# Rental arc welding robot: product brief

**Who needs it and why**
- A rental firm lends welding cells to small fabricators. Its units move often, are run by new crews and get knocked.
- It needs a floor-standing six-axis welding robot arm, with stand, torch and wire-feeding gear. Control cabinet and welding source are separate.

**Work to be done**
- Payload 6 kg at the tool flange. The wire-feeding gear weighs up to 10 kg.
- Reach 1,374 mm, from the base's turning axis to the wrist centre.
- Base, shoulder and elbow: 150°/s or more. Every wrist axis: 330°/s or more. The base turns through at least 300°.
- Shoulder axis at least 550 mm above the floor, to work over fixtures.
- Repeats within ±0.15 mm.
- Welds at 350 A with 1.2 mm wire. The welding current must stay off the arm.

**Life on hire**
- 230 kg at most, complete, and lifted by crane.
- Taken off its stand and refitted, the flange returns within 0.5 mm, with no new teaching.
- A run into the end of travel of base, shoulder or elbow may spoil only a small part that is changed on site.
- Spatter and grinding dust all day.
- Supply cables can't be plugged in wrongly.

**Must fit**
- Four M16 floor anchors on a 292 mm square; floor plate no larger than 400 mm square.
- Tool face to ISO 9409-1-40-4-M6.
- 200 V three-phase servo supply, with motors of 2.9 kW in all.

**Making it**
- 1,500 a year.
- The maker is a machine builder with a foundry and machine shop. Its mill travels 640 mm, and longer work goes on a gantry machine. Its boring head stops at 100 mm diameter.

**Design reasoning**

## What the stretched arm asks of each axis

The shoulder (J2) is the hard case: arm level, 6 kg at the flange, 10 kg of feeding gear on the elbow. I estimate the upper arm at 16 kg and everything beyond the elbow axis at 40 kg, load included.

- J3: the forearm and its loads need about 130 N·m at the worst angle.
- J2: (16 × 0.25 + 40 × 0.56) × 9.81 + 130 = 389 N·m.
- J1 lifts nothing. The stretched arm has about 50 kg·m² of inertia, so reaching 170°/s in 0.3 s takes 50 × 2.97 / 0.3 = 495 N·m.
- J4 and J5: 6 kg at the torch's seat, 0.31 m from the wrist centre, plus the wrist's own 3 N·m, make 21 N·m.
- J6: the same load 0.151 m off the flange axis makes 9 N·m.

| Axis | Need, N·m | Motor, total ratio | Lasting / peak, N·m |
|---|---|---|---|
| J1 | 495, speeding up | 750 W, 120:1 | 337 / 890 |
| J2 | 389, at rest | 1,000 W, 121:1 | 412 / 1,029 |
| J3 | 130, at rest | 750 W, 121:1 | 245 / 612 |
| J4 | 21, at rest | 150 W, 77:1 | 29 / 44 |
| J5 | 21, at rest | 150 W, 92:1 | 33 / 51 |
| J6 | 9, at rest | 100 W, 50:1 | 12 / 23 |

The last column is motor torque × ratio × 0.78, or the reducer's limit where that is lower. J1 to J3 get cycloidal reducers, and the wrist gets strain-wave gears. Each reducer brings its own main bearing.

## Where the weight and the motors go

| Choice | Taken | Set aside | Why |
|---|---|---|---|
| J3 drive | on the elbow | in the turret, with a linkage | Costs J2 7.3 kg × 0.56 m × 9.81 = 40 N·m. A parallel linkage goes dead before 180°; this elbow turns 265° |
| Wire feeder | on the elbow | on the stand | Costs J2 about 60 N·m with the arm stretched, but the wire is pushed through a cable of about 1.3 m, not along the whole arm |
| Upper arm | cast aluminium | cast iron | Iron of the same shape adds about 15 kg at 0.27 m, 40 N·m, which takes J2 to 429, past its 412 |
| J5 motor | across the fork's root, with a belt | on the wrist axis | A 78 mm motor outside a 94 mm fork would foul the work |

Base and turret are iron, since no axis lifts them. The axes lie 160 mm forward of J1, then 560 mm, then 135 up and 640 forward: 160 + 560 + √(135² + 640²) = 1,374 mm.

## A stand that keeps its place

The stand stays anchored while the robot travels. A 250 mm square column between two plates makes it 195 mm high, and the shoulder stands at 195 + 430 = 625 mm. The top is faced after welding, because welding pulls it out of flat.

Two Ø10 dowels, 364 mm apart, locate the base. One enters a round hole, the other a slot that points at the first, so they can't fight over spacing. With 0.03 mm of play at each, the flange can shift (0.06 / 364) × 1,610 + 0.03 = 0.30 mm.

## Joints that take knocks

The upper arm is a hollow casting with 7 mm walls. If its two flanks alone carry J2's peak, 150 mm apart, each takes 1,029 / 0.15 = 6.9 kN on 7 × 50 mm, or 20 MPa. So its windows for leads and access can lie in the broad faces.

Pilots locate the reducers and screws carry the torque by friction. J2's eight M10 at about 40 kN give 8 × 40 × 0.15 × 41 mm = 1,970 N·m. Hardened washers protect the aluminium.

At each end of J1, J2 and J3 a hardened Ø20 peg meets a sleeved M16 pin of class 10.9. J2's peak and the arm's weight together put at most (1,029 + 389) / 0.108 = 13.1 kN on the pin, 12 mm above its seat: about 650 MPa at the thread root, against a yield of 940. Tightening adds to that, so its torque must be worked out before the pin can be said to bear the stalled motor. It is meant to bend in a runaway, and unscrews.

## A slim wrist with its leads inside

The forearm tube is fixed. J4's motor lies in the elbow box and drives a hollow shaft by belt. The gear sits near the tube's mouth and turns the fork through a steel spindle. The gear's crossed roller and a 6813 bearing, 67 mm apart, share the tilting load. I estimate 2.4 kN on the 6813, against 11.5 kN static.

The J5 gear alone locates the wrist. The bearing opposite floats, so that two fixed seats don't strain each other.

## Cables, gas and 350 A

Seven leads and a gas hose rise through J1's Ø50 guard tube, with 0.7 m of free coil below for the turn. A conduit runs inside the upper arm and loops to the elbow. The loop is 840 mm long and J3 needs 530 mm at most. The wrist leads pass the hollow J4 shaft, and those of J6 also the J5 pivot. The Ø34 torch cable can't, and stays outside.

The two supply sockets are of different families and sizes. A loop behind their plate lets it come out for the encoder cells.

A 4 mm wall of phenolic laminate separates the torch from its clamp. At the feeder a liner and a 3 mm plate with bushed screws insulate twice. The copper neck carries 350 A / 151 mm² = 2.3 A/mm², and about 4 at its tapped end. The tip holder, a wear part, has about 42 mm² at its gas holes, or 8.4 A/mm². A collision sensor holds the torch and opens the stop circuit when it is struck.

## Pieces at 1,500 a year

| Pieces | Material | Process, and what it asks |
|---|---|---|
| Stand | S235 | laser-cut plates, sawn column, welded |
| Base, turret | cast iron | sand cast, cored; 1.2° draft |
| Upper arm, elbow, forearm tube, fork, wrist body | A356 | sand cast round cores, aged to T6, machined |
| Turret hood, elbow lid, J6 housing | A356 | gravity die; shapes that draw without a core |
| Fork covers | ABS | injection moulded, 2.2 mm wall |
| Connector plate, arm caps | DC01 | laser-cut |
| J1 gears | 16MnCr5 | hobbed, case-hardened |
| J4 shaft and spindle, J5 pivot, J1 guard tube | C45 | turned |
| Pulleys, J4 guard tube | 6061-T6 | turned; pulley grooves milled |
| Motor mount, torch bracket, link and holder | 6061-T6 | milled |
| Tool flange | stainless 303 | turned |
| Feeder bracket and block | S235 | laser-cut and bent; sawn |
| Torch | brass, copper, phenolic | turned; neck bent |

The upper arm is 735 mm long, so it goes on the gantry machine. Reducer pilots over 100 mm are end-milled and gauged.

Motors, reducers, bearings, seals, belts, feeder and collision sensor are bought.

## Building and servicing it

1. Weld and face the stand, join turret and base through the J1 reducer, and bolt them on.
2. Add the J1 motor, then J2's reducer and motor, the upper arm, and the elbow with its J3 drive.
3. Put in the J4 shaft. Slide the forearm, built up with its fork, over it.
4. Fit the J5 gear and wrist, then the pivot, then the J6 housing, whose leads are drawn through the pivot, and the flange.
5. Draw in the other leads, grease, set the zeros, and mount torch and feeder.

The J5 belt lies under a fork cover and the J4 belt under the elbow lid. Contact tip, tip holder and nozzle unscrew.

## Check against the brief

| Target | Verdict |
|---|---|
| 6 kg, with 10 kg of feeding gear | Not shown: J2 keeps only 6% at rest, on estimated masses. The parts must be weighed, and J2 needs a larger reducer if they ask more than 412 N·m |
| Reach 1,374 mm | Met |
| Speeds | Met: 170, 190, 190, 370, 375 and 600°/s. J5's motor runs fastest, at 5,770 of 6,000 rpm |
| Base turn 300° | Met: 340° |
| Shoulder 550 mm up | Met: 625 mm |
| ±0.15 mm | To be tested |
| 350 A, current off the arm | Insulated as above; heating and insulation to be tested. The contact tip is for 1.2 mm wire |
| 230 kg, crane | Weight met on an estimated 204 kg. Lift met on two M12 eye bolts: one may carry nearly all of it, and DIN 580 allows an M12 240 kg on a slanting sling leg, where an M10, at 170 kg, would fall 34 kg short. Their seats are 38 mm wide, so that the rings clear the turret and the 30 mm collars bed down; balance to be tested |
| Refit within 0.5 mm | Not fully shown: dowel play gives 0.30 mm, but tilt on the seat comes on top, and has to be measured over repeated refits |
| End-of-travel run | To be tested |
| Spatter and dust | To be tested. Lip seals close the outer gaps of J4 to J6; J1 to J3 rely on their bought reducers |
| Cables can't be swapped | Met: both sockets are keyed, and neither takes the other's plug |
| Anchors, floor plate, tool face | Met: 18 mm holes on a 292 mm square, and four M6 on a 40 mm circle in the face of a 50 mm spigot; the plate is 340 mm square |
| 200 V, 2.9 kW | Met: the six motors add up to 2,900 W |

Open before release, except the last, which I accept:
- J4 to J6 have no hard stops, and rely on the controller. It needs safety-rated limits for them, or J4 and J5 need stops, to save their leads.
- With the arm leaning back, J3 can bring the torch onto the turret. The controller has to forbid that too, and the barred zone must be set and tried.
- The elbow's conduit loop hangs outside the arm, where it can snag. It needs a guard or a retainer, which isn't in the model yet.
- The signal socket uses 40 of its 41 contacts, so there is little room for extras.

design.py (build123d, millimetres) builds the pieces and their assembly, and ends with product, the parts list, where each made piece names the folder of its shop programs. Its other words: bodies: what moves as one, the first standing still; joins: how the copies of a body hold; joints: a tree, each at 0 in the pose drawn; after: joints that move first; couples: gears, screws, belts and cables; cables: drawn only; order: each copy with the way it comes from, and how far; show: about six seconds of the product at work; stands: false if it is held, hung or bolted down; mounted: what a wall, door or bench holds; carries: the load of its use; yearly: how many are made in a year; spec: the ratings, loads, sizes and flows of such a product; drives: what moves each axis; tools: tool points with their payload. Part 1 of 6:

FILE: design.py
"""Six-axis arc welding robot, 6 kg, 1,374 mm reach, on a welded riser, with torch and wire feeder.

Every link is drawn in its own frame: X forward along the arm, Y to the robot's left, Z up.
"""

import math
from bisect import bisect
from functools import cache
from itertools import accumulate
from typing import NamedTuple

from build123d import *


# ---------------------------------------------------------------- axes
RISER_HEIGHT = 195
J2_FORWARD, J2_HEIGHT = 160, 430
UPPER_ARM = 560
ELBOW_OFFSET, FOREARM = 135, 640
WRIST_LENGTH = 236  # to the end of the flange's spigot, which lies 6 deep in the torch bracket
# Angles count from upper arm upright, forearm level and flange forward; positive pitches down.
POSE = {"J1": 3, "J2": -27, "J3": 33, "J4": 0, "J5": 86, "J6": -114}
RANGE = {"J1": (-170, 170), "J2": (-90, 155), "J3": (-180, 85), "J4": (-190, 190), "J5": (-120, 120), "J6": (-400, 400)}

DRAFT, STOCK, LEAD_IN = 1.2, 3, 0.5
SEAT_PLAY, RUNNING_PLAY, PRESS = 0.03, 0.1, 0.04  # on the diameter, off or on the shaft
SLOT_PLAY = 1  # along the slot of a dowel that only clocks
PITCH = {3: 0.5, 4: 0.7, 5: 0.8, 6: 1, 8: 1.25, 10: 1.5, 12: 1.75, 16: 2}
CLEARANCE = {3: 3.4, 4: 4.5, 5: 5.5, 6: 6.6, 8: 9, 10: 11, 12: 13.5, 16: 18}


class Servo(NamedTuple):
    """An AC servo with brake and absolute encoder. Lengths count back from its mounting face."""

    watts: int
    rated: float
    peak: float
    frame: float
    pilot: float
    bolt_circle: float
    screw: int
    flange: float
    stator: float
    brake: float
    encoder: float
    cap: float
    shaft: float
    shaft_length: float
    grams: int


SERVO_750 = Servo(750, 3.6, 9.5, 80, 70, 90, 6, 8, 92, 120, 150, 72, 19, 45, 3300)
SERVO_1000 = Servo(1000, 4.8, 14.3, 100, 80, 115, 8, 10, 104, 128, 172, 88, 19, 55, 5900)
SERVO_150 = Servo(150, 0.48, 1.43, 60, 50, 70, 4, 6, 40, 58, 78, 44, 8, 22, 950)
SERVO_150_SHORT = SERVO_150._replace(shaft_length=15)
SERVO_100 = Servo(100, 0.32, 0.95, 38, 30, 45, 3, 6, 68, 98, 122, 36, 8, 25, 680)
PILOT_HEIGHT, SHAFT_SHOULDER, KEY, SHAFT_FLAT, FLAT_LENGTH = 3, 7, 6, 0.6, 11


class Cycloid(NamedTuple):
    """A cycloidal reducer with its own angular-contact pair. Lengths count from its output face."""

    ratio: float
    flange: float
    case: float
    output: float
    bore: float
    flange_from: float
    flange_to: float
    length: float
    case_screws: tuple  # thread, count, bolt circle
    output_screws: tuple
    o_ring: tuple  # bore and cord; both rings lie inside their bolt circles
    case_o_ring: tuple
    torque: tuple  # N m, lasting and while speeding up
    grams: tuple  # case, output, input


J1_REDUCER = Cycloid(32.54, 222, 182, 150, 74, 25, 43, 62, (8, 8, 206), (12, 8, 114), (80, 3), (185, 2), (490, 1225), (5600, 6200, 850))
J2_REDUCER = Cycloid(121, 166, 132, 110, 30, 18, 38, 63, (8, 12, 150), (10, 8, 82), (50, 2), (134, 1.5), (412, 1029), (2700, 3700, 280))
J3_REDUCER = Cycloid(121, 133, 111, 94, 30, 18, 36, 60, (5, 12, 122), (8, 8, 68), (42, 2), (113, 1), (245, 612), (1500, 2300, 240))
OUTPUT_DOWEL, OUTPUT_WASHERS = (8, 20), {10: (10.5, 20, 2), 8: (8.4, 16, 1.6)}
DATUM_BORE = 42  # cut in one clamping with a reducer's pilot, and probed for the motor's


class Wave(NamedTuple):
    """A strain-wave gear with its own crossed roller bearing."""

    kind: str
    ratio: int
    torque: tuple  # N m, lasting and while speeding up


WAVES = {"J4": Wave("size 17, hollow shaft with inner lip seal", 50, (34, 44)), "J5": Wave("flat type size 20, input shaft", 80, (33, 51)), "J6": Wave("flat type size 17", 50, (18, 23))}
GEARING_EFFICIENCY = 0.78
GREASE_THREAD, GREASE_PITCH, RELIEF_THREAD = 10, 1, 6
# A hardened peg, pressed in with retaining compound, strikes a sleeved pin just past each end of J1, J2 and J3. In a runaway the pin bends, and is replaced.
STOP_THREAD, STOP_PEG, BUFFER, BUFFER_HEIGHT, BUFFER_STUD = 16, 20, 24, 18, 16
BUFFER_SEAT, BUFFER_THREAD, PEG_DEPTH = BUFFER + 2, BUFFER_STUD + 3, 35
ZERO_PIN, ZERO_NOTCH = 5, 3  # the holes and notches on the two sides of an axis line up at its zero
# Base and upper arm carry no motor, so each has an earth point: a ring lug on a toothed washer, screwed to a boss whose seat is left bare.
EARTH_THREAD, EARTH_BOSS, EARTH_WASHER, LUG_THICK, LUG_REACH, EARTH_LEAD = 6, 16, (6.4, 11, 0.7), 0.8, 18, 3

# ---------------------------------------------------------------- riser and base
FOOT, FOOT_THICK, FOOT_CORNER, FOOT_HOLES, FOOT_SCREW, FOOT_WASHER = 340, 18, 12, 292, 16, (17, 30, 3)
FOOT_DATUM, FOOT_DATUM_HEIGHT = 200, 9  # milled locating edge at the front
RISER_PLATE, RISER_VENT, COLUMN, COLUMN_WALL, COLUMN_CORNER = 15, 100, 250, 9, 24
RISER_TOP, RISER_TOP_STOCK = 16, 20  # the top plate is faced after welding
RISER_TIES, RISER_TIE_SINK = [(-75, 0), (75, 0)], 30  # two sunk M8 tie bolts hold the riser on the mill
COLUMN_LENGTH = RISER_HEIGHT - RISER_PLATE - RISER_TOP
FOOT_DOWEL, FOOT_DOWEL_RISE, FOOT_DOWELS = (10, 22), 10, [(100, -152), (-100, 152)]  # bring the robot back to its taught place
DRUM, DRUM_TOP, DRUM_WALL = 320, 122, 13
DECK_UNDER, DECK_TOP, J1_OUTPUT_Z = 58, 86, 82
INLET_FACE, INLET_WIDTH, INLET_HEIGHT = -214, 248, 108  # connector box at the rear
INLET_PLATE, INLET_MIDDLE, INLET_WINDOW = 3, 54, INLET_WIDTH / 2 - 20
J1_STOP_RADIUS, J1_STOP_Z, J1_DOG_LENGTH = 132, 104, 45
BASE_CLIP_AT, BASE_CLIP_Z = (0, -110), 49
SERVICE_LOOP_AT, SERVICE_LOOP, SERVICE_LOOP_Z = (-114, -46), 42, (51, 50, 48, 32, 25)  # centre, radius, and height at each quarter turn
BASE_EARTH_AT, BASE_EARTH_Z = (-126, 12), 61
J1_SUMP, J1_SUMP_Z, J1_DRAIN_RADIUS, J1_DRAIN_Z, J1_DRAIN_PLUG = 76, J1_OUTPUT_Z - 2, 34.5, 72, (12, 1.5)
GUARD_BORE, GUARD_OUTSIDE, GUARD_SEAT, GUARD_TUBE, GUARD_TOP = 50, 55, 56, 60, 189

# ---------------------------------------------------------------- turret
TURRET_UNDER = J1_OUTPUT_Z + J1_REDUCER.flange_to
TURRET_WALL, TURRET_SIDE, TURRET_SHELF, TURRET_RIM, TURRET_TOP = 11, -50, 300, 335, 436
# z, rear x, front x, right y, left y, fullness
TRUNK_ROWS = [(118, -160, 160, -160, 160, 2), (200, -159, 160, -159, 159, 2), (250, -154, 166, -152, 153, 2.2), (300, -144, 182, -132, 138, 2.6), (350, -125, 208, -105, 114, 3.2), (402, -100, 232, -80, 88, 4)]
BARREL, BARREL_RIM, BARREL_WALL = 168, 90, 7
SPINE_BACK = 20
EYE_AT, EYE_BOSS, EYE_SEAT, EYE_THREAD = (43, 128), 46, 430, 12
EYE_SPOTS = [EYE_AT, (EYE_AT[0], -10)]  # a two-leg sling takes both, with the centre of mass between them
J1_MODULE, J1_PINION_TEETH, J1_GEAR_TEETH, J1_MOTOR_BEARING = 1.5, 26, 96, 157.5
J1_CENTRES = J1_MODULE * (J1_PINION_TEETH + J1_GEAR_TEETH) / 2
J1_GEAR_Z, J1_GEAR_WIDTH, GEAR_ROOM_TOP, J1_MOTOR_Z = 153, 18, 178, 195
J1_DECK, GROMMET_SEAT, GROMMET_TOP, J1_VENT, J1_GREASE_IN = 192, 62, 204, (-20, 66), (-156, 28, 160)
LEAD_WAY, LEAD_WAY_Y, J2_GREASE_OUT = 36, 32, (J2_FORWARD, J2_HEIGHT + 60)
J2_MOTOR_Y, J2_OUTPUT_Y = -4, TURRET_SIDE - J2_REDUCER.flange_to
J2_STOP_RADIUS, J2_STOP_ANGLES, J2_ZERO_RADIUS = 108, (-103, 168), 91
COUPLING_THREAD, COUPLING_PITCH, COUPLING_SEAT, TURRET_COUPLING = 32, 1.5, 43, (10, -160, 232)
HOOD_BACK, HOOD_RIGHT, HOOD_LEFT, HOOD_FLANGE, HOOD_WALL = -182, -48, 124, 6, 4

# ---------------------------------------------------------------- upper arm
ARM_INNER, ARM_CREASE, ARM_OUTER, ARM_WALL = -76, -100, -140, 7
ARM_LOW_END, ARM_HIGH_END, ARM_FRONT_BOW, ARM_BACK_BOW, ARM_FLANK = 100, 75, 1000, 1300, 14  # radii; flank angle
ARM_WEB = -106
ARM_PLATE_AT, ARM_PLATE_SIZE, ARM_SHEET = (-52, 288), (104, 124), 2
CONDUIT_X, CONDUIT_WINDOWS, CONDUIT_CLIPS, CLIP_REACH = -34, (192, 398), (112, 476), 25
J2_CAP, J3_CAP = 164, 118
J3_STOP_AT, PEG_END, J3_ZERO_AT = (-53, 468), -56, (36, -63)
ARM_EARTH_AT, ARM_EARTH_Y = (-72, ARM_PLATE_AT[1]), -121  # behind the access plate

# ---------------------------------------------------------------- elbow
SHROUD, SHROUD_RIM, SHROUD_WALL, SHROUD_END = 154, 66, 5, -73
J3_OUTPUT_Y, J3_MOTOR_Y = -82, -4
BOX_FRONT, BOX_BACK, BOX_UNDER, BOX_TOP, BOX_LEFT, BOX_RIGHT, BOX_WALL = 152, -46, 92, 192, 60, -71, 7
NECK_RIGHT = -52  # clears the upper arm's stop lug
WING_BACK, WING_END = 124, -115  # shallow, so that it passes behind the upper arm
GREASE_PAD, GREASE_PLUG_AT, J3_BUFFER_AT = 79, (-31, -17), (-60, -36.5)
J3_BACK_BUFFER_AT = (72, 78)
# The conduit enters by the wing's chamfer, which the upper arm never sweeps. Its place counts in the chamfer's frame, turned about X.
WING_TILT, ELBOW_COUPLING = 40, (132, -8.5, 147)
TRUNK_CLIP, TRUNK_CLIP_REACH, TRUNK_CLIP_AT, TRUNK_CLIP_Z = 18, 17, (87, -47), 114  # keeps the leads from the J4 belt
LID_FLANGE, LID_TOP, LID_PAD, LID_WALL = 5, 223, 234, 4
LID_SCREWS = [(143, 51), (143, -101), (12, 51), (12, -62)]
FEEDER_BOLTS = [(84, -38), (46, -38)]
J4_MOTOR_AT, J4_MOTOR_X, J4_MOUNT, J4_LEDGE = (-22, 182.2), 106, 10, 149
J4_LEDGE_WIDTH = J4_MOUNT + 2  # thin enough to be fed through the walls of the box
J4_SHIM, J4_SHIM_STOCK = 1.2, 2  # as fitted, and before it is peeled
J4_MOUNT_SCREWS = [(J4_MOTOR_X + J4_MOUNT / 2, y) for y in (-57.5, 38)]
J4_BELT_X = 119.5
LEAD_CLIP, LEAD_CLIP_REACH, ELBOW_CLIP_X, FORK_CLIP_X, WRIST_PLUG = 9, 14, 74, -90, (24, 54)
ELBOW_CLIP_Z = ELBOW_OFFSET - LEAD_CLIP / 2 - 2

# ---------------------------------------------------------------- forearm tube, about the J4 axis
TUBE_FLANGE, TUBE_FLANGE_THICK, TUBE_SCREWS, TUBE_SPIGOT = 98, 12, 80, 72
LOWER_BOSS, UPPER_BOSS, BOSS_PAD_UNDER = 27, 24, 84  # in the elbow, for the flange's screws; the upper two end short of the J4 pulley
TUBE_MOUTH, TUBE_BORE = 441, 74
TUBE_PROFILE = [(255, 44.5), (320, 44), (385, 46), (TUBE_MOUTH + STOCK, 47)]  # x, radius
# The fork is screwed to a spindle that runs in two bearings 67 apart: the gear's crossed roller, allowed 124 N m, and a 6813 in the tube's mouth.
# Of 45 N m at rest and 240 N m at J3's peak torque, the crossed roller takes 95 at most; the 6813 takes the rest with 2.4 kN, against a static rating of 11.5.
J4_GEAR_X, J4_GEAR_CASE, J4_GEAR_OUTPUT, J4_GEAR_LENGTH, J4_GEAR_FLANGE = 338, 62, 80, 46, 16
J4_CASE_SCREWS, J4_OUTPUT_SCREWS, J4_WALL, J4_PILOT_END = (4, 8, 52), (4, 8, 71), 12, J4_GEAR_X + 24
BEARING_6805, BEARING_6702, BEARING_6813 = (25, 37, 7), (15, 21, 4), (65, 85, 10)
BEARING_SEAT, FLOATING_SEAT, BEARING_FLOAT = 36.98, 37.02, 1  # seats N7 and G7
SPINDLE_BACK, SPINDLE_FRONT, SPINDLE_BORE, SPINDLE_WALL, SPINDLE_SCREWS = J4_GEAR_X + J4_GEAR_LENGTH, TUBE_MOUTH + 3, 58, 8, (5, 8, 48)
SPINDLE_BEARING_X, SPINDLE_SEAL, SPINDLE_O_RING = 421, (*BEARING_6813[:2], 8), (60, 1.5)
J4_SHAFT, J4_SHAFT_BORE, J4_SHAFT_NOSE, J4_SHAFT_BACK = 28, 18, 24, 117
J4_GUARD, J4_GUARD_BORE, J4_GUARD_SEAT, J4_GUARD_BACK = 16, 13, 15, 110
# Both ends of the wave generator run in lip seals, so its bore and the shaft stay dry. Its hub is clamped on the shaft by a set screw on a flat.
J4_HUB, J4_HUB_BACK, J4_HUB_SCREW, J4_HUB_SCREW_X, J4_NOSE_FLAT, J4_ACCESS_THREAD = 32, J4_GEAR_X - 28, 5, J4_GEAR_X - 21, 1, 8
J4_SEAL, J4_SEAL_BACK, J4_SEAL_SHOULDER, J4_INNER_SEAL, J4_INNER_SEAL_X = (J4_HUB, 42, 7), J4_GEAR_X - 9.5, 38, (25, 33, 4), J4_GEAR_X + 36
J4_RELIEF_X, J4_ZERO_AT = J4_GEAR_X + 8, (-22, 43.5)
J4_BEARING_X = 142

# ---------------------------------------------------------------- fork, about the wrist centre
FORK_BACK, FORK_RADIUS, FORK_STRAIGHT, FORK_THROAT = -198, 47, 143, -101
FORK_LEFT, FORK_LEFT_INNER, FORK_RIGHT, FORK_RIGHT_INNER = 44, 33, -50, -27
FORK_PAD, FORK_PAD_Y = 76, FORK_LEFT_INNER - 1  # faced, like the hub, so that the wrist goes in with 1 mm to spare
COVER_RADIUS, COVER_DEPTH, COVER_WALL, COVER_SCREW_RADIUS, COVER_SEAT = 44, 20, 2.2, 39.5, 6
COVER_PANEL, COVER_PANEL_DEPTH = 14, 0.4  # half the height of the label's recess, and its depth
J5_MOTOR_X, J5_PLATE, J5_BELT_Y = -138, 4, -56.4
J5_GEAR, J5_GEAR_Y, J5_GEAR_OUTPUT, J5_OUTPUT_Y = 70, -34, 40, -20
J5_CASE_SCREWS, J5_OUTPUT_SCREWS, PIVOT_SCREWS, PIVOT_SEAT = (3, 6, 62), (4, 8, 26), (3, 4, 46), 38
J5_ZERO_AT = (16, 29)  # under the left cover
J5_WAY_THREAD, J5_ZERO_THREAD = 8, 4  # set screws shut the holes in the left cheek, and both covers are bedded on liquid gasket
BELT_PITCH, BELT_WIDTH, BELT_THICK, SMALL_TEETH, LARGE_TEETH = 3, 6, 1.3, 26, {"J4": 40, "J5": 30}  # HTD 3M
PULLEY_FACE, PULLEY_RIM, GROOVE, GROOVE_DEPTH = 7.5, 2, 2, 1.3

# ---------------------------------------------------------------- wrist
HUB, HUB_RIGHT, HUB_LEFT, HUB_WEB, WRIST_ROOM = 77, -22, 29, -13, 21
PIVOT_SEAL, PIVOT_BEARING_Y, HUB_ROOM, HUB_DATUM = (PIVOT_SEAT, 48, 4), 17, 14, 16
WRIST_SEAM, WRIST_HALF, WRIST_BROW, WRIST_FRONT, WRIST_BACK, WRIST_BOSS = 140, 25, 58, 50, -33, 32
WRIST_FLANGE = [(23, WRIST_FRONT + 0.5, 8), (39.5, 32, 9), (39.5, -23, 10), (21, -37, 20)]  # y, z, radius of its left half
CAP_AT, CAP, CAP_THICK = (95, 19), 32, 4
HOUSING_SCREWS = [(way * y, z) for y, z in ((18, 44), (35, 27), (35, -19)) for way in (-1, 1)]
HOUSING_DOWELS = [(0, 44), (0, -31)]
HOUSING_STEP, HOUSING_END, HOUSING_NOSE = 168, 213, 72
J6_MOTOR_X, J6_GEAR_X, J6_GEAR, J6_GEAR_OUTPUT, J6_OUTPUT_X = 164, 177, 62, 42, 207
J6_CASE_SCREWS, J6_OUTPUT_SCREWS, J6_DOWEL, J6_DOWEL_AT = (3, 6, 56), (3, 8, 36), (4, 10), (16, 0)
J6_MOTOR_SEAL, J6_SEAL_X, J6_ROOM, J6_O_RING = (SERVO_100.shaft, 18, 5), 169, 50, (10, 1.5)
J6_NIPPLE_X, J6_GREASE_WAY = 158, 24
# Tool flange to ISO 9409-1-40-4-M6: spigot 50 h8 x 6, recess 25 H7 x 7, pin hole 6 H7
FLANGE, FLANGE_THICK, FLANGE_HUB, FLANGE_SPIGOT, FLANGE_RECESS, FLANGE_SCREWS, FLANGE_PIN = 66, 22, 50, (50, 6), (25, 7), (6, 4, 40), 6

# ---------------------------------------------------------------- torch, about the bracket's pin: X down the torch, Z outward
PIN_AT, PIN, TORCH_TILT = (6, 52), 12, 10
BRACKET_DISC, BRACKET_THICK, BRACKET_HALF, LINK_HALF = 66, 12, 30, 14
SENSOR_Z, SENSOR_STEM, SENSOR_BOOT, LINK_TOP, LINK_UNDER = 58, 16, 52, -60, -38
TORCH_Z, HOLDER_THICK, HOLDER_HALF, TORCH_CLAMP, CLAMP_GAP = 103, 26, 23, 26, 1
HOLDER_RIB, HOLDER_RIB_HEIGHT = (70, 83), 3
SLEEVE, SLEEVE_TOP, TORCH_CORE, TORCH_BORE, GAS_PORT_X = 36, -112, 18, 8, -80
NECK, NECK_START, NECK_STRAIGHT, NECK_RADIUS, NECK_BEND, NECK_END = 16, 55, 142, 60, 30, 41
JACKET, NOZZLE, NOZZLE_BORE, NOZZLE_LENGTH, NOZZLE_SEAM = 18, 21, 16, 54, 28
SLIT = 1.2
CORE_HEAD, SOCKET_FACE, SOCKET_BORE, SOCKET_MOUTH, SOCKET_CONE = HOLDER_THICK + 10, 49, 14, 20, 30
NUT_THREAD, CABLE_THREAD, CABLE_STUD, CABLE_CONE, LOCK_NUT = 26, 16, 16, 13, (24, 8)
NECK_PIN, NECK_PIN_Z, NECK_PIN_FROM = 3, SOCKET_FACE - 9.5, 5.2  # clocks the neck
# One key of insulating laminate lies in the body, passes a window in the sleeve and enters the holder: it clocks the torch to the robot.
TORCH_KEY, KEY_HEIGHT, KEY_ENDS, KEY_SEAT, KEY_PLAY = 4, 8, (4, 22), TORCH_CORE / 2 - 2.5, 0.3

# ---------------------------------------------------------------- feeder, in the elbow's frame
FEEDER_BLOCK, FEEDER_BLOCK_PLAN, FEEDER_SHEET, FEEDER_SIDE = 16, (27, 102, -56, -21), 6, -10
FEEDER_SCREWS = [(x, z) for x in (-50, 30) for z in (305, 365)]
FEEDER_OUTLET = (60, 28, 345)
# The welding circuit is insulated twice: from the feeder's case by a liner with a collar under the cable's nut, and from the robot by a plate and bushed screws.
FEEDER_COLLAR, FEEDER_PLATE, FEEDER_PLATE_PLAN, FEEDER_HOLE = (34, 5), 3, (-62, 42, 295, 375), 8.5
FEEDER_BUSH, FEEDER_BUSH_FLANGE, FEEDER_WASHER = (6.2, 8.4, 8), (14, 2), (6.4, 12, 1.6)
FEEDER_FACE, FEEDER_FRONT = FEEDER_SIDE + FEEDER_SHEET + FEEDER_PLATE, FEEDER_OUTLET[0] - FEEDER_COLLAR[1] - 1


# ================================================================ drawing aids
def spot(side, level, a=0, b=0):
    """The point at level along an axis; a and b are the other two coordinates in X, Y, Z order."""
    return Vector(*{"X": (level, a, b), "Y": (a, level, b), "Z": (a, b, level)}[side[-1]])


def sign(side):
    return -1 if side[0] == "-" else 1


def facing(side, level, a=0, b=0):
    """The plane through that point which looks toward side."""
    return Plane(spot(side, level, a, b), x_dir=(0, 1, 0) if side[-1] == "X" else (1, 0, 0), z_dir=spot(side, sign(side)))


def ring(d, count, start=0, at=(0, 0)):
    turns = [math.radians(start + 360 * k / count) for k in range(count)]
    return [(at[0] + d / 2 * math.cos(t), at[1] + d / 2 * math.sin(t)) for t in turns]


def bolts(pattern, start=0, at=(0, 0)):
    return ring(pattern[2], pattern[1], start, at)


def box(a0, a1, b0, b1, r=0):
    return [(a0, b0, r), (a1, b0, r), (a1, b1, r), (a0, b1, r)]


def square(size, r=0, at=(0, 0)):
    return box(at[0] - size / 2, at[0] + size / 2, at[1] - size / 2, at[1] + size / 2, r)


def spans(corners):
    """A closed outline through corners (a, b, radius) as lines (start, end) and arcs (start, middle, end, centre)."""
    points, bends = [complex(c[0], c[1]) for c in corners], []
    for k, p in enumerate(points):
        r = corners[k][2] if len(corners[k]) > 2 else 0
        back, on = ((q - p) / abs(q - p) for q in (points[k - 1], points[(k + 1) % len(points)]))
        if not r:
            bends.append((p,))
            continue
        half, inward = math.acos((back * on.conjugate()).real) / 2, (back + on) / abs(back + on)
        centre = p + inward * r / math.sin(half)
        bends.append((p + back * r / math.tan(half), centre - inward * r, p + on * r / math.tan(half), centre))
    out = []
    for bend, following in zip(bends, bends[1:] + bends[:1]):
        end = bend[2] if len(bend) > 1 else bend[0]
        out += [bend] * (len(bend) > 1) + [(end, following[0])] * (abs(following[0] - end) > 1e-6)
    return out


def outline(axis, level, corners):
    place = lambda p: spot(axis, level, p.real, p.imag)
    edges = [Edge.make_line(*map(place, s)) if len(s) == 2 else Edge.make_three_point_arc(*map(place, s[:3])) for s in spans(corners)]
    return Face(Wire(edges))


def disc(axis, level, d, at=(0, 0)):
    return Face(Wire.make_circle(d / 2, facing(axis, level, *at)))


def prism(axis, corners, start, end):
    return Solid.extrude(outline(axis, start, corners), spot(axis, end - start))


def rod(axis, d, start, end, at=(0, 0), d_end=None):
    plane = facing("+-"[end < start] + axis[-1], start, *at)
    return Solid.make_cone(d / 2, d_end / 2, abs(end - start), plane) if d_end else Solid.make_cylinder(d / 2, abs(end - start), plane)


def tapered(face, travel, angle=DRAFT, edge=0):
    """A face drawn out along travel with draft, its far edges rounded."""
    solid = Solid.extrude_taper(face if face.normal_at().dot(travel) > 0 else -face, travel, angle)
    return solid.fillet(edge, solid.faces().sort_by(Axis((0, 0, 0), travel))[-1].edges()) if edge else solid


def drafted(axis, shape, start, end, edge=0, parting=0):
    """A cast body from start to end along the pull, which narrows away from the parting. shape: corners, or (diameter, centre)."""
    widest = min(max(parting, start), end)
    face = disc(axis, widest, *shape) if isinstance(shape, tuple) else outline(axis, widest, shape)
    edges = edge if isinstance(edge, tuple) else (edge, edge)
    first, *other = [tapered(face, spot(axis, level - widest), DRAFT, r) for level, r in zip((start, end), edges) if level != widest]
    return first.fuse(*other) if other else first


def half_section(profile):
    """The section to revolve about Z, from corners (diameter, z, radius)."""
    return outline("Y", 0, [(c[0] / 2, *c[1:]) for c in profile])


def section(z, x0, x1, y0, y1, n):
    """A level outline of fullness n (2 is an ellipse), whose halves lean in from the parting at y = 0."""
    middle, half, edges = (x0 + x1) / 2, (x1 - x0) / 2, []
    for high in (y1, y0):
        lean = math.tan(math.radians(DRAFT)) * abs(high) * min(n - 2, 1)
        turns = [k * math.pi / 400 for k in range(401)]
        rise = [abs(math.sin(t)) ** (2 / n) if 0 < k < 400 else 0 for k, t in enumerate(turns)]
        fine = [Vector(middle + (half - lean * r) * math.copysign(abs(math.cos(t)) ** (2 / n), math.cos(t)), high * r, z) for t, r in zip(turns, rise)]
        run = [0, *accumulate((b - a).length for a, b in zip(fine, fine[1:]))]
        marks = [(bisect(run, s := run[-1] * k / 12) - 1, s) for k in range(1, 12)]
        points = [fine[0], *(fine[i] + (fine[i + 1] - fine[i]) * ((s - run[i]) / (run[i + 1] - run[i])) for i, s in marks), fine[-1]]
        ways = [Vector(-lean, way * high, 0).normalized() * (run[-1] / 12) for way in (1, -1)]
        edges.append(Edge.make_spline(points, ways, parameters=list(range(13)), scale=False))
    return Wire(edges)


def trunk(wall=0):
    return Solid.make_loft([section(z, x0 + wall, x1 - wall, y0 + wall, y1 - wall, n) for z, x0, x1, y0, y1, n in TRUNK_ROWS])


# ================================================================ machined features
# side is where the tool comes from; top and floor are levels along that axis.
class Flat(NamedTuple):
    """A face that nothing stands above."""

    name: str
    side: str
    floor: float
    stock: float = STOCK + 1.5

    def solids(self):
        return [prism(self.side, square(2000), self.floor, self.floor + 30 * sign(self.side))]


class LeadIn(NamedTuple):
    """The chamfer at the mouth of a fit."""

    name: str
    side: str
    at: tuple
    d: float
    mouth: float

    def solids(self):
        up = sign(self.side)
        return [rod(self.side, self.d - 0.2, self.mouth - up * (LEAD_IN + 0.1), self.mouth + up * 0.1, self.at, self.d + 2 * LEAD_IN + 0.2)]


class Seat(NamedTuple):
    """A round recess or bore. cored: the hole that is there before; island: a spigot that stays; mouth: the level of a fit's lead-in; fine: bored like a fit, without one."""

    name: str
    side: str
    at: tuple
    d: float
    top: float
    floor: float
    cored: float = 0
    mouth: float | None = None
    island: float = 0
    fine: bool = False

    @property
    def lead_in(self):
        return LeadIn(self.name, self.side, self.at, self.d, self.mouth)

    def solids(self):
        room = rod(self.side, self.d, self.floor, self.top, self.at)
        if self.island:
            return [room - rod(self.side, self.island, self.floor, self.top, self.at)]
        return [room] if self.mouth is None else [room, *self.lead_in.solids()]


class Holes(NamedTuple):
    """kind: drill, ream, flat (a counterbore), tap (blind, floor is the thread's end) or tap through."""

    name: str
    side: str
    spots: list
    d: float
    top: float
    floor: float
    kind: str = "drill"
    fine: float = 0

    @property
    def pitch(self):
        return self.fine or PITCH[self.d]

    @property
    def tap_drill(self):
        return round((self.d - self.pitch) * 10 + 0.01) / 10

    @property
    def drilled(self):
        return self.floor - sign(self.side) * 2 * self.pitch

    def solids(self):
        holes = [rod(self.side, self.d, self.floor, self.top, at) for at in self.spots]
        return holes + [rod(self.side, self.tap_drill, self.drilled, self.floor, at) for at in self.spots if self.kind == "tap"]


class Pocket(NamedTuple):
    name: str
    side: str
    corners: list
    top: float
    floor: float
    cutter: float

    def solids(self):
        return [prism(self.side, self.corners, self.floor, self.top)]


class BackFace(NamedTuple):
    """A face beyond a wall, cut by a disc that goes through the wall's bore."""

    name: str
    side: str
    at: tuple
    d: float
    level: float
    stock: float
    through: float

    def solids(self):
        return [rod(self.side, self.d, self.level, self.level - sign(self.side) * self.stock, self.at)]


class Outline(NamedTuple):
    """The outside of a piece that is milled from a block."""

    name: str
    side: str
    corners: list
    top: float
    floor: float
    cutter: float

    def sketch(self):
        return outline(self.side, self.floor, self.corners)


class Slit(NamedTuple):
    """A saw cut: the saw's centre goes from start to end."""

    name: str
    side: str
    level: float
    saw: float
    start: tuple
    end: tuple

    def solids(self):
        a, b = complex(*self.start), complex(*self.end)
        on = (b - a) / abs(b - a) * self.saw / 2
        corners = [(p.real, p.imag, self.saw / 2) for p in (a - on - on * 1j, b + on - on * 1j, b + on + on * 1j, a - on + on * 1j)]
        return [prism(self.side, corners, self.level - SLIT / 2, self.level + SLIT / 2)]


def machine(features):
    """Takes the features out of the part that is being built."""
    for feature in features:
        for kind in range(0, len(solids := feature.solids()), step := len(feature.spots) if isinstance(feature, Holes) else 1):
            add(solids[kind : kind + step], mode=Mode.SUBTRACT)


def servo_holes(servo, at=(0, 0)):
    return ring(servo.bolt_circle, 4, 45, at)


def dowel_spot(reducer, at=(0, 0)):
    """Clocks a reducer's output, on its bolt circle."""
    return (at[0] + reducer.output_screws[2] / 2, at[1])


def dowel_slot(name, side, at, d, top, floor, toward=(0, 0)):
    """A dowel that only clocks stands in a slot, which points toward the pilot or the dowel that locates."""
    middle, half, reach = complex(*at), (d + SEAT_PLAY) / 2, (d + SLOT_PLAY) / 2
    along = (complex(*toward) - middle) / math.dist(at, toward)
    corners = [middle + along * complex(a, b) for a, b, _ in box(-reach, reach, -half, half)]
    return Pocket(name, side, [(p.real, p.imag, half) for p in corners], top, floor, math.ceil(0.75 * d))


def output_slot(name, side, reducer, face, at=(0, 0)):
    return dowel_slot(name, side, dowel_spot(reducer, at), OUTPUT_DOWEL[0], face, face - sign(side) * (OUTPUT_DOWEL[1] / 2 + 1), at)


# ================================================================ base
FOOT_SPOTS = [c[:2] for c in square(FOOT_HOLES)]
INLET_SCREWS = [(y, INLET_MIDDLE + z) for y in (-INLET_WINDOW - 8, 0, INLET_WINDOW + 8) for z in (-42, 42)]
J1_OUTPUT_SPOTS = bolts(J1_REDUCER.output_screws, 22.5)
J1_ZERO_AT = (DRUM / 2 - 0.5, 0)
DRAINS = Holes("drain holes", "+Z", ring(236, 4, 45), 8, 81, 65)
# Grease goes in at the turret's rear, passes the spur gears and the reducer from top to bottom, and leaves by the sump under it and the base's side.
BASE_DEEP_HOLES = [
    Holes("J1 grease way", "-Y", [(0, J1_DRAIN_Z)], J1_DRAIN_PLUG[0] - J1_DRAIN_PLUG[1], -DRUM / 2, -J1_DRAIN_RADIUS - 0.5),
    Holes("J1 grease outlet", "-Y", [(0, J1_DRAIN_Z)], J1_DRAIN_PLUG[0], -DRUM / 2, 12 - DRUM / 2, "tap through", J1_DRAIN_PLUG[1]),
]
BASE_CUTS = [
    Flat("underside of the foot", "-Z", 0),
    Seat("seat of the reducer screws", "-Z", (0, 0), 140, DECK_UNDER - 4, DECK_UNDER, cored=44),
    Holes("foot threads", "-Z", FOOT_SPOTS, FOOT_SCREW, 0, FOOT_THICK + 1, "tap through"),
    Holes("dowel hole", "-Z", FOOT_DOWELS[:1], FOOT_DOWEL[0] + SEAT_PLAY, 0, FOOT_DOWEL_RISE + 1, "ream"),
    dowel_slot("dowel slot", "-Z", FOOT_DOWELS[1], FOOT_DOWEL[0], 0, FOOT_DOWEL_RISE + 1, FOOT_DOWELS[0]),
    Pocket("locating edge", "-Z", box(FOOT / 2 - 2, FOOT / 2 + 18, -FOOT_DATUM / 2, FOOT_DATUM / 2, 8.5), 0, FOOT_DATUM_HEIGHT, 16),
    Holes("seat of the harness clip", "-Z", [BASE_CLIP_AT], 20, BASE_CLIP_Z - 4, BASE_CLIP_Z, "flat"),
    Holes("thread of the harness clip", "-Z", [BASE_CLIP_AT], 6, BASE_CLIP_Z, BASE_CLIP_Z + 12, "tap"),
    Holes("earth seat", "-Z", [BASE_EARTH_AT], EARTH_BOSS + 4, BASE_EARTH_Z - 4, BASE_EARTH_Z, "flat"),
    Holes("earth thread", "-Z", [BASE_EARTH_AT], EARTH_THREAD, BASE_EARTH_Z, BASE_EARTH_Z + 12, "tap"),
    Flat("rim of the drum", "+Z", DRUM_TOP),
    Seat("pad of the reducer", "+Z", (0, 0), 184, DECK_TOP + 4, DECK_TOP, cored=44),
    Seat("pilot of the reducer", "+Z", (0, 0), J1_REDUCER.output, DECK_TOP, J1_OUTPUT_Z, cored=44, mouth=DECK_TOP),
    Seat("grease sump", "+Z", (0, 0), J1_SUMP, J1_OUTPUT_Z, J1_SUMP_Z, cored=44),
    Seat("seat of the guard tube", "+Z", (0, 0), GUARD_SEAT, J1_SUMP_Z, DECK_UNDER - 1, cored=44, mouth=J1_SUMP_Z),
    Holes("way out of the sump", "+Z", [(0, -J1_DRAIN_RADIUS)], 6.5, J1_SUMP_Z, J1_DRAIN_Z - 5, "flat"),
    Holes("reducer screw holes", "+Z", J1_OUTPUT_SPOTS, CLEARANCE[12], J1_OUTPUT_Z, DECK_UNDER - 1),
    output_slot("J1 dowel slot", "+Z", J1_REDUCER, J1_OUTPUT_Z),
    Holes("zero notch", "+Z", [J1_ZERO_AT], ZERO_NOTCH, DRUM_TOP, DRUM_TOP - 8, "flat"),
    Holes("seat of the buffer", "+Z", [(-J1_STOP_RADIUS, 0)], BUFFER_SEAT, J1_STOP_Z + 4, J1_STOP_Z, "flat"),
    Holes("buffer thread", "+Z", [(-J1_STOP_RADIUS, 0)], STOP_THREAD, J1_STOP_Z, J1_STOP_Z - BUFFER_THREAD, "tap"),
    Flat("face of the connector plate", "-X", INLET_FACE),
    Pocket("connector window", "-X", box(-INLET_WINDOW, INLET_WINDOW, INLET_MIDDLE - 34, INLET_MIDDLE + 34, 9), INLET_FACE, INLET_FACE + 16, 16),
    Holes("connector plate threads", "-X", INLET_SCREWS, 5, INLET_FACE, INLET_FACE + 8, "tap"),
]


@cache
def base_skin():
    with BuildPart() as base:
        add(drafted("Z", square(FOOT + 1, FOOT_CORNER), -STOCK, FOOT_THICK, edge=3, parting=-STOCK))
        add(drafted("Z", (DRUM + 2, (0, 0)), 10, DRUM_TOP + STOCK, parting=10))
        fillet([e for e in base.edges().filter_by(GeomType.CIRCLE) if abs(e.radius - DRUM / 2) < 2 and abs(e.center().Z - FOOT_THICK) < 0.1], 4)
        add(drafted("Z", box(INLET_FACE - STOCK - 1, -80, -INLET_WIDTH / 2 - 2, INLET_WIDTH / 2 + 2, 8), -STOCK, INLET_HEIGHT, edge=4, parting=-STOCK))
        add(drafted("Z", [(150, -24), (176, -9, 4), (176, 9, 4), (150, 24)], 104, 118, edge=2, parting=104))  # zero mark of J1
        add(tapered(disc("Z", DRUM_TOP + STOCK, DRUM - 2 * DRUM_WALL), Vector(0, 0, 80 - DRUM_TOP - STOCK), 2, 5), mode=Mode.SUBTRACT)
        add(rod("Z", 180, 78, DECK_TOP + STOCK, d_end=178))
        add(tapered(outline("Z", 78, box(-12, 12, 6 - DRUM / 2, -80, 3)), Vector(0, 0, J1_DRAIN_Z - 68), 10))  # rib round the grease way
        add(drafted("Z", box(-154, -J1_STOP_RADIUS + 17, -22, 22, 14), 78, J1_STOP_Z + STOCK, parting=78))
    return base.part


@cache
def base_cores():
    half = INLET_WINDOW + 2
    with BuildPart() as room:
        add(drafted("Z", box(INLET_FACE + 12, -110, -half, half, 8), 30, INLET_HEIGHT - 11, edge=4, parting=30))
        add(rod("Z", DRUM + 2, 20, 120), mode=Mode.SUBTRACT)
        add(drafted("Z", box(INLET_FACE + 12, -80, -half, half, 8), 10, 67, edge=4, parting=10))
        add(drafted("Z", (DRUM - 2 * DRUM_WALL, (0, 0)), -30, 67, edge=(0, 6), parting=-STOCK))
        add(rod("Z", 136, DECK_UNDER - STOCK, 70, d_end=160), mode=Mode.SUBTRACT)
        add(rod("Z", 16, BASE_CLIP_Z - STOCK, 70, BASE_CLIP_AT, 19), mode=Mode.SUBTRACT)
        add(rod("Z", EARTH_BOSS, BASE_EARTH_Z - STOCK, 70, BASE_EARTH_AT, EARTH_BOSS + 2), mode=Mode.SUBTRACT)
        add(tapered(outline("Z", 70, box(-12, 12, -DRUM / 2, -60, 3)), Vector(0, 0, J1_DRAIN_Z - 80), 10), mode=Mode.SUBTRACT)  # rib round the grease way
        add(rod("Z", 48, 40, 110, d_end=45))
    with BuildPart() as prop:  # stands under the zero mark
        add(drafted("Z", box(146, 184, -30, 30, 4), -20, 104, parting=-STOCK))
        add(base_skin(), mode=Mode.SUBTRACT)
        add(rod("Z", DRUM - 10, -30, 130), mode=Mode.SUBTRACT)
    return room.part, prop.part


def make_base():
    with BuildPart() as base:
        add(base_skin())
        add(base_cores()[0], mode=Mode.SUBTRACT)
        machine([DRAINS, *BASE_CUTS, *BASE_DEEP_HOLES])
        way = BASE_DEEP_HOLES[0]
        add(rod("Y", way.d, way.floor, way.floor + 0.3 * way.d, way.spots[0], 0.2), mode=Mode.SUBTRACT)  # the drill's point
    return base.part


# ================================================================ turret
J2_AT = (J2_FORWARD, J2_HEIGHT)
J1_MOTOR_AT = ring(2 * J1_CENTRES, 1, J1_MOTOR_BEARING)[0]
J1_CASE_SPOTS = bolts(J1_REDUCER.case_screws)
J1_DOG_END = J1_STOP_Z + 4
J2_CASE_SPOTS = bolts(J2_REDUCER.case_screws, 15, J2_AT)
J2_BUFFER_SPOTS = [ring(2 * J2_STOP_RADIUS, 1, 90 - a, J2_AT)[0] for a in J2_STOP_ANGLES]
HOOD_SCREWS = [(x, y) for x in (-150, -10) for y in (HOOD_RIGHT + 6, HOOD_LEFT - 6)]
TURRET_DRAINS = Holes("drain holes", "-Z", [(-128, -22), (-78, 101)], 8, TURRET_UNDER - STOCK - 1, 143)
TURRET_DEEP_HOLES = [
    Holes("J1 motor threads", "+Z", servo_holes(SERVO_750, J1_MOTOR_AT), 6, J1_MOTOR_Z, J1_MOTOR_Z - 12, "tap"),
    Holes("J1 vent", "+Z", [J1_VENT], GREASE_THREAD, J1_DECK + 1, GEAR_ROOM_TOP - 1, "tap through", GREASE_PITCH),
    Holes("J1 grease inlet", "-X", [J1_GREASE_IN[1:]], GREASE_THREAD, -DRUM / 2 - 1, J1_GREASE_IN[0] + 10, "tap", GREASE_PITCH),
    Holes("J1 grease way", "-X", [J1_GREASE_IN[1:]], 5, J1_GREASE_IN[0] + 12, -104),
]

TURRET_CUTS = [
    Flat("underside", "-Z", TURRET_UNDER),
    Seat("pilot of the J1 reducer", "-Z", (0, 0), J1_REDUCER.case, TURRET_UNDER, TURRET_UNDER + 21, cored=170, mouth=TURRET_UNDER),
    Seat("seat of the J1 seal", "-Z", (0, 0), 72, GEAR_ROOM_TOP - 2, GEAR_ROOM_TOP + 8, cored=58, mouth=GEAR_ROOM_TOP),
    Seat("J1 datum bore", "-Z", (0, 0), GROMMET_SEAT, GEAR_ROOM_TOP + 8, GROMMET_TOP + 1.5, cored=GROMMET_SEAT - 7, fine=True),  # holds the grommet
    Holes("J1 reducer threads", "-Z", J1_CASE_SPOTS, 8, TURRET_UNDER, TURRET_UNDER + 20, "tap"),
    Holes("seat of the stop dog", "-Z", [(J1_STOP_RADIUS, 0)], STOP_PEG, TURRET_UNDER, J1_DOG_END + J1_DOG_LENGTH + 0.5, "ream"),
    Holes("zero notch", "-Z", [J1_ZERO_AT], ZERO_NOTCH, TURRET_UNDER, TURRET_UNDER + 8, "flat"),
    Seat("face of the J2 reducer", "-Y", J2_AT, 2 * J2_STOP_RADIUS + BUFFER_SEAT, TURRET_SIDE - 4, TURRET_SIDE, cored=120),
    Seat("pilot of the J2 reducer", "-Y", J2_AT, J2_REDUCER.case, TURRET_SIDE, -23, cored=40, mouth=TURRET_SIDE),
    Seat("seat of the J2 seal", "-Y", J2_AT, 47, -23, -16, cored=34, mouth=-23),
    Seat("J2 datum bore", "-Y", J2_AT, DATUM_BORE, -16, J2_MOTOR_Y - 3, cored=34),
    Holes("J2 reducer threads", "-Y", J2_CASE_SPOTS, 8, TURRET_SIDE, TURRET_SIDE + 18, "tap"),
    Holes("buffer threads", "-Y", J2_BUFFER_SPOTS, STOP_THREAD, TURRET_SIDE, TURRET_SIDE + BUFFER_THREAD, "tap"),
    Holes("zero pin hole", "-Y", [(J2_FORWARD, J2_HEIGHT - J2_ZERO_RADIUS)], ZERO_PIN, TURRET_SIDE, TURRET_SIDE + 8, "ream"),
    Holes("seat of the harness coupling", "-Y", [TURRET_COUPLING[::2]], COUPLING_SEAT, TURRET_COUPLING[1] - 3, TURRET_COUPLING[1], "flat"),
    Holes("thread of the harness coupling", "-Y", [TURRET_COUPLING[::2]], COUPLING_THREAD, TURRET_COUPLING[1], -136, "tap through", COUPLING_PITCH),
    Seat("face of the J2 motor", "+Y", J2_AT, 142, J2_MOTOR_Y + 4, J2_MOTOR_Y, cored=34),
    Seat("pilot of the J2 motor", "+Y", J2_AT, SERVO_1000.pilot, J2_MOTOR_Y, J2_MOTOR_Y - 4, cored=34, mouth=J2_MOTOR_Y),
    Holes("J2 motor threads", "+Y", servo_holes(SERVO_1000, J2_AT), 8, J2_MOTOR_Y, J2_MOTOR_Y - 12.5, "tap"),
    Holes("J2 grease outlet", "+Y", [J2_GREASE_OUT], GREASE_THREAD, J2_MOTOR_Y, -24, "tap through", GREASE_PITCH),
    Pocket("rim under the hood", "+Z", box(-200, SPINE_BACK - 8, -66, HOOD_LEFT + 2, 11), TURRET_RIM + 12, TURRET_RIM, 20),
    Holes("hood threads", "+Z", HOOD_SCREWS, 5, TURRET_RIM, TURRET_RIM - 9, "tap"),
    Holes("seats of the eye bolts", "+Z", EYE_SPOTS, 38, TURRET_TOP, EYE_SEAT, "flat"),
    Holes("threads of the eye bolts", "+Z", EYE_SPOTS, EYE_THREAD, EYE_SEAT, EYE_SEAT - 25, "tap"),
    Pocket("face of the J1 motor", "+Z", square(SERVO_750.frame + 6, 10.5, J1_MOTOR_AT), J1_MOTOR_Z + 4, J1_MOTOR_Z, 20),
    Seat("pilot of the J1 motor", "+Z", J1_MOTOR_AT, SERVO_750.pilot, J1_MOTOR_Z, J1_MOTOR_Z - 4, cored=48, mouth=J1_MOTOR_Z),
]
GEARBOX_PLAN = [(-18, 0), (-21, 177, 8), (-108, 176, 20), (-186, 128, 16), (-190, 0), (-188, TURRET_SIDE - 2, 6), (-19, TURRET_SIDE - 2)]


def scoop(wall=0):
    """The flare under the barrel's rim, through which the J2 motor goes in."""
    return rod("Y", BARREL - 2 * BARREL_WALL + 2 * wall, BARREL_RIM - wall / 2, BARREL_RIM + 80, J2_AT, 240 + 3 * wall)


@cache
def turret_skin():
    under, side, rim = TURRET_UNDER - STOCK - 1, TURRET_SIDE - STOCK, TURRET_RIM + STOCK + 1.2
    with BuildPart() as limit:
        add(drafted("Y", [(-250, under), (300, under), (300, 400), (SPINE_BACK + 4, 400), (SPINE_BACK + 4, TURRET_RIM - 4), (-250, TURRET_RIM - 4)], side + 1, 200))
        add(drafted("Y", [(-240, under), (245, under), (131, TURRET_SHELF), (-240, TURRET_SHELF)], -200, 0))  # clears the upper arm
    with BuildPart() as gearbox:
        extrude(outline("Z", 150, GEARBOX_PLAN), 200, dir=(0, 0, 1))
        add(drafted("Y", [(0, 180), (0, rim), (-200, rim), (-200, 265), (-140, 200, 30)], -60, 180), mode=Mode.INTERSECT)
    with BuildPart() as turret:
        add(trunk())
        add(limit.part, mode=Mode.INTERSECT)
        add(gearbox.part)
        add(drafted("Y", box(-30, SPINE_BACK + 2, 312, rim), 0, HOOD_LEFT + 1))
        add(drafted("Y", [(SPINE_BACK - 4, 320), (75, 320), (110, TURRET_TOP), (SPINE_BACK - 4, TURRET_TOP, 6)], side, 140, edge=3))
        add(drafted("Y", [(-30, 310), (182, 303, 10), (205, 321, 14), (207, 420), (30, 420), (30, TURRET_RIM + 2), (-30, TURRET_RIM + 2)], side + 0.5, 0))
        add(rod("Z", EYE_BOSS, 310, EYE_SEAT + 2, EYE_AT))
        loft([outline("Y", 100, box(-22, 118, 208, 328, 6)), outline("Y", 156, box(-10, 100, 211, 326, 5)), outline("Y", 191, box(14, 44, 214, 232, 4))], ruled=True)
        add(drafted("Y", box(60, 123, 132, 152, 3), -143, 143, edge=2))  # ears at the front
        add(scoop(), mode=Mode.SUBTRACT)
        add(drafted("Y", (BARREL + 2, J2_AT), side - 0.5, BARREL_RIM + 1, edge=(0, 2)))
        add(drafted("Y", (7, ring(BARREL + 1, 1, 101, J2_AT)[0]), side, 0))  # rib on the barrel
        add(rod("Y", 56, -120, TURRET_COUPLING[1] - 2, TURRET_COUPLING[::2], 50))
    return turret.part


@cache
def turret_cores():
    wall, inside = TURRET_WALL, BARREL - 2 * BARREL_WALL - 2
    with BuildPart() as limit:
        extrude(outline("Y", TURRET_SIDE + 17, [(-250, 141), (300, 141), (300, 390), (40, 390), (40, TURRET_RIM - 14), (-250, TURRET_RIM - 14)]), 250, dir=(0, 1, 0))
        extrude(outline("Y", 0, [(-240, 141), (217, 141), (125, TURRET_SHELF - wall - 3), (-240, TURRET_SHELF - wall - 3)]), 200, dir=(0, -1, 0))
    with BuildPart() as room:
        add(trunk(wall + 1))
        add(limit.part, mode=Mode.INTERSECT)
        add(prism("Z", [(-32, -32), (-32, 164, 6), (-104, 164, 10), (-176, 120, 10), (-176, -32, 6)], 268, TURRET_RIM - 15))
        add(drafted("Y", box(-174, 0, 270, TURRET_RIM + 30), HOOD_RIGHT + 14, HOOD_LEFT - 14))
        add([rod("Y", BARREL, -60, 140, J2_AT), scoop(wall)], mode=Mode.SUBTRACT)
        add([rod("Z", 236, 130, J1_DECK, d_end=226), rod("Z", GROMMET_SEAT + 16, J1_DECK - 2, GROMMET_TOP, d_end=GROMMET_SEAT + 14)], mode=Mode.SUBTRACT)
        add([rod("Y", 38, -60, TURRET_SIDE + 32, at, 33) for at in J2_BUFFER_SPOTS], mode=Mode.SUBTRACT)
        add(rod("Z", 118, 130, J1_MOTOR_Z + 2.5, J1_MOTOR_AT, 110), mode=Mode.SUBTRACT)
        add(rod("Z", 92, 130, J1_MOTOR_Z - 1, ring(280, 1, J1_MOTOR_BEARING)[0], 86), mode=Mode.SUBTRACT)  # ties that pad to the wall
        add(rod("Z", 48, 130, 166, (J1_STOP_RADIUS, 0), 42), mode=Mode.SUBTRACT)
        add([rod("Z", 176, 100, GEAR_ROOM_TOP), rod("Z", 52, 148, J1_MOTOR_Z + 10, J1_MOTOR_AT), rod("Z", GROMMET_SEAT - 5, 170, GROMMET_TOP + 5)])
        add(prism("Z", square(SERVO_750.frame + 10, 11, J1_MOTOR_AT), J1_MOTOR_Z + 2, 275))  # way in of the J1 motor
        add(prism("Z", square(LEAD_WAY, 9, (J2_FORWARD, LEAD_WAY_Y)), 334, 370))  # way of the J2 leads
        add([rod("Y", inside - 3, J2_MOTOR_Y + STOCK, BARREL_RIM + 2, J2_AT, inside), rod("Y", 38, -30, 5, J2_AT)])
        add(rod("Y", J2_REDUCER.case - 5, -26, -75, J2_AT, J2_REDUCER.case - 7))
    return (room.part,)


def make_turret():
    with BuildPart() as turret:
        add(turret_skin())
        add(turret_cores()[0], mode=Mode.SUBTRACT)
        machine([TURRET_DRAINS, *TURRET_CUTS, *TURRET_DEEP_HOLES])
    return turret.part


HOOD_CUTS = [
    Flat("joint face", "-Z", TURRET_RIM),
    Holes("screw holes", "-Z", HOOD_SCREWS, CLEARANCE[5], TURRET_RIM, TURRET_RIM + HOOD_FLANGE + 0.5),
]


def hood_dome(wall):
    """The sloped hood over the J1 motor, less wall all round."""
    plan = box(HOOD_BACK + 2 + wall, SPINE_BACK - 11 - wall, HOOD_RIGHT + 12 + wall, HOOD_LEFT - 12 - wall, 10 - wall)
    with BuildPart() as dome:
        add(drafted("Z", plan, TURRET_RIM - 2 - wall, TURRET_TOP + 20, parting=0))
        extrude(outline("Y", -100, [(-200, 320), (40, 320), (40, TURRET_TOP - wall), (-38 + wall / 3, TURRET_TOP - wall, 12), (-200, 332 - 1.2 * wall)]), 300, dir=(0, 1, 0), mode=Mode.INTERSECT)
        fillet([e for e in dome.edges() if e.bounding_box().min.Z > TURRET_RIM and e.bounding_box().size.X > 20 and e.bounding_box().size.Y < 8], 6 - wall)
    return dome.part


@cache
def hood_skin():
    with BuildPart() as hood:
        add(drafted("Z", box(HOOD_BACK, SPINE_BACK - 10, HOOD_RIGHT, HOOD_LEFT, 11), TURRET_RIM - 2, TURRET_RIM + HOOD_FLANGE, parting=0))
        add(hood_dome(0))
        add(hood_dome(HOOD_WALL), mode=Mode.SUBTRACT)
    return hood.part


def make_turret_hood():
    with BuildPart() as hood:
        add(hood_skin())
        machine(HOOD_CUTS)
    return hood.part


# ================================================================ upper arm
J3_AT = (0, UPPER_ARM)
J2_OUTPUT_SPOTS = bolts(J2_REDUCER.output_screws, 22.5)
J3_OUTPUT_SPOTS = bolts(J3_REDUCER.output_screws, 22.5, J3_AT)
ARM_PLATE_SCREWS = [(ARM_PLATE_AT[0] + x * (ARM_PLATE_SIZE[0] / 2 - 7), ARM_PLATE_AT[1] + z * (ARM_PLATE_SIZE[1] / 2 - 7)) for x in (-1, 1) for z in (-1, 1)]
J2_CAP_SCREWS, J3_CAP_SCREWS = ring(J2_CAP - 12, 4, 45), ring(J3_CAP - 12, 4, 45, J3_AT)
CLIP_SCREWS = [(CONDUIT_X + CLIP_REACH, z) for z in CONDUIT_CLIPS]
PEG_SPOTS, PEG_LENGTH = [J3_STOP_AT, (0, J2_STOP_RADIUS)], PEG_END - ARM_INNER + PEG_DEPTH
ARM_ZERO_SPOTS = [(0, -J2_ZERO_RADIUS), (J3_ZERO_AT[0], UPPER_ARM + J3_ZERO_AT[1])]
PORT_SINK = 5  # the grease ports lie in cast dimples
ARM_PORTS = Holes("grease ports", "+Y", [(0, 0), J3_AT], GREASE_THREAD, J2_OUTPUT_Y - PORT_SINK, ARM_WEB + PORT_SINK, "tap through", GREASE_PITCH)
ARM_CUTS = [
    Seat("recess for the heads of the J2 screws", "+Y", (0, 0), J2_REDUCER.flange + 6, ARM_INNER + 1, ARM_INNER - 6),
    Seat("pilot of the J2 reducer", "+Y", (0, 0), J2_REDUCER.output, ARM_INNER - 6, J2_OUTPUT_Y, mouth=ARM_INNER - 6),
    Holes("J2 screw holes", "+Y", J2_OUTPUT_SPOTS, CLEARANCE[10], J2_OUTPUT_Y, ARM_WEB - 4),
    Seat("face at J3", "+Y", J3_AT, 120, ARM_INNER + 1, ARM_INNER - 1),
    Seat("pilot of the J3 reducer", "+Y", J3_AT, J3_REDUCER.output, ARM_INNER - 1, J3_OUTPUT_Y, mouth=ARM_INNER - 1),
    Holes("J3 screw holes", "+Y", J3_OUTPUT_SPOTS, CLEARANCE[8], J3_OUTPUT_Y, ARM_WEB - 4),
    output_slot("J2 dowel slot", "+Y", J2_REDUCER, J2_OUTPUT_Y),
    output_slot("J3 dowel slot", "+Y", J3_REDUCER, J3_OUTPUT_Y, J3_AT),
    *[Seat("seat of a stop peg", "+Y", at, STOP_PEG, ARM_INNER, ARM_INNER - PEG_DEPTH - 0.5, mouth=ARM_INNER) for at in PEG_SPOTS],
    Holes("zero pin holes", "+Y", ARM_ZERO_SPOTS, ZERO_PIN, ARM_INNER, ARM_CREASE - 2, "ream"),
    Holes("threads of the access plate", "+Y", ARM_PLATE_SCREWS, 4, ARM_INNER, ARM_INNER - ARM_WALL - 1, "tap through"),
    Holes("earth seat", "+Y", [ARM_EARTH_AT], EARTH_BOSS + 4, ARM_EARTH_Y + 4, ARM_EARTH_Y, "flat"),
    Holes("earth thread", "+Y", [ARM_EARTH_AT], EARTH_THREAD, ARM_EARTH_Y, ARM_EARTH_Y - 12.5, "tap"),
    Flat("outer face", "-Y", ARM_OUTER, 2.5),
    Seat("seat of the J2 screws", "-Y", (0, 0), 104, ARM_WEB - 4, ARM_WEB),
    Seat("seat of the J3 screws", "-Y", J3_AT, 88, ARM_WEB - 4, ARM_WEB),
    Holes("cap threads", "-Y", J2_CAP_SCREWS + J3_CAP_SCREWS, 4, ARM_OUTER, ARM_OUTER + 9, "tap"),
    Pocket("way of the J2 zero pin", "-Y", box(-6, 6, -ARM_LOW_END - 8, 6 - J2_ZERO_RADIUS, 5.4), ARM_OUTER, ARM_CREASE, 10),
    Holes("way of the J3 zero pin", "-Y", ARM_ZERO_SPOTS[1:], 8, ARM_OUTER, ARM_CREASE, "flat"),
    Holes("threads of the harness clips", "-Y", CLIP_SCREWS, 6, ARM_OUTER, ARM_OUTER + 12, "tap"),
]


def arm_outline(y, inset=0):
    """Two end circles, joined by a hollow arc in front and a full one behind."""
    low, high, top = ARM_LOW_END - inset, ARM_HIGH_END - inset, complex(0, UPPER_ARM)
    edges, ends = [], []
    for bow in (ARM_FRONT_BOW + inset, -(ARM_BACK_BOW - inset)):
        a, b = abs(bow + low), abs(bow + high)
        z = (a * a - b * b + UPPER_ARM**2) / (2 * UPPER_ARM)
        centre = complex(math.sqrt(a * a - z * z), z)
        start, end = (centre + (p - centre) / abs(p - centre) * abs(bow) for p in (0, top))
        edges.append((start, centre - abs(bow), end))
        ends.append((start, end))
    edges += [(ends[0][0], -1j * low, ends[1][0]), (ends[0][1], top + 1j * high, ends[1][1])]
    return Face(Wire([Edge.make_three_point_arc(*(Vector(p.real, y, p.imag) for p in e)) for e in edges]))
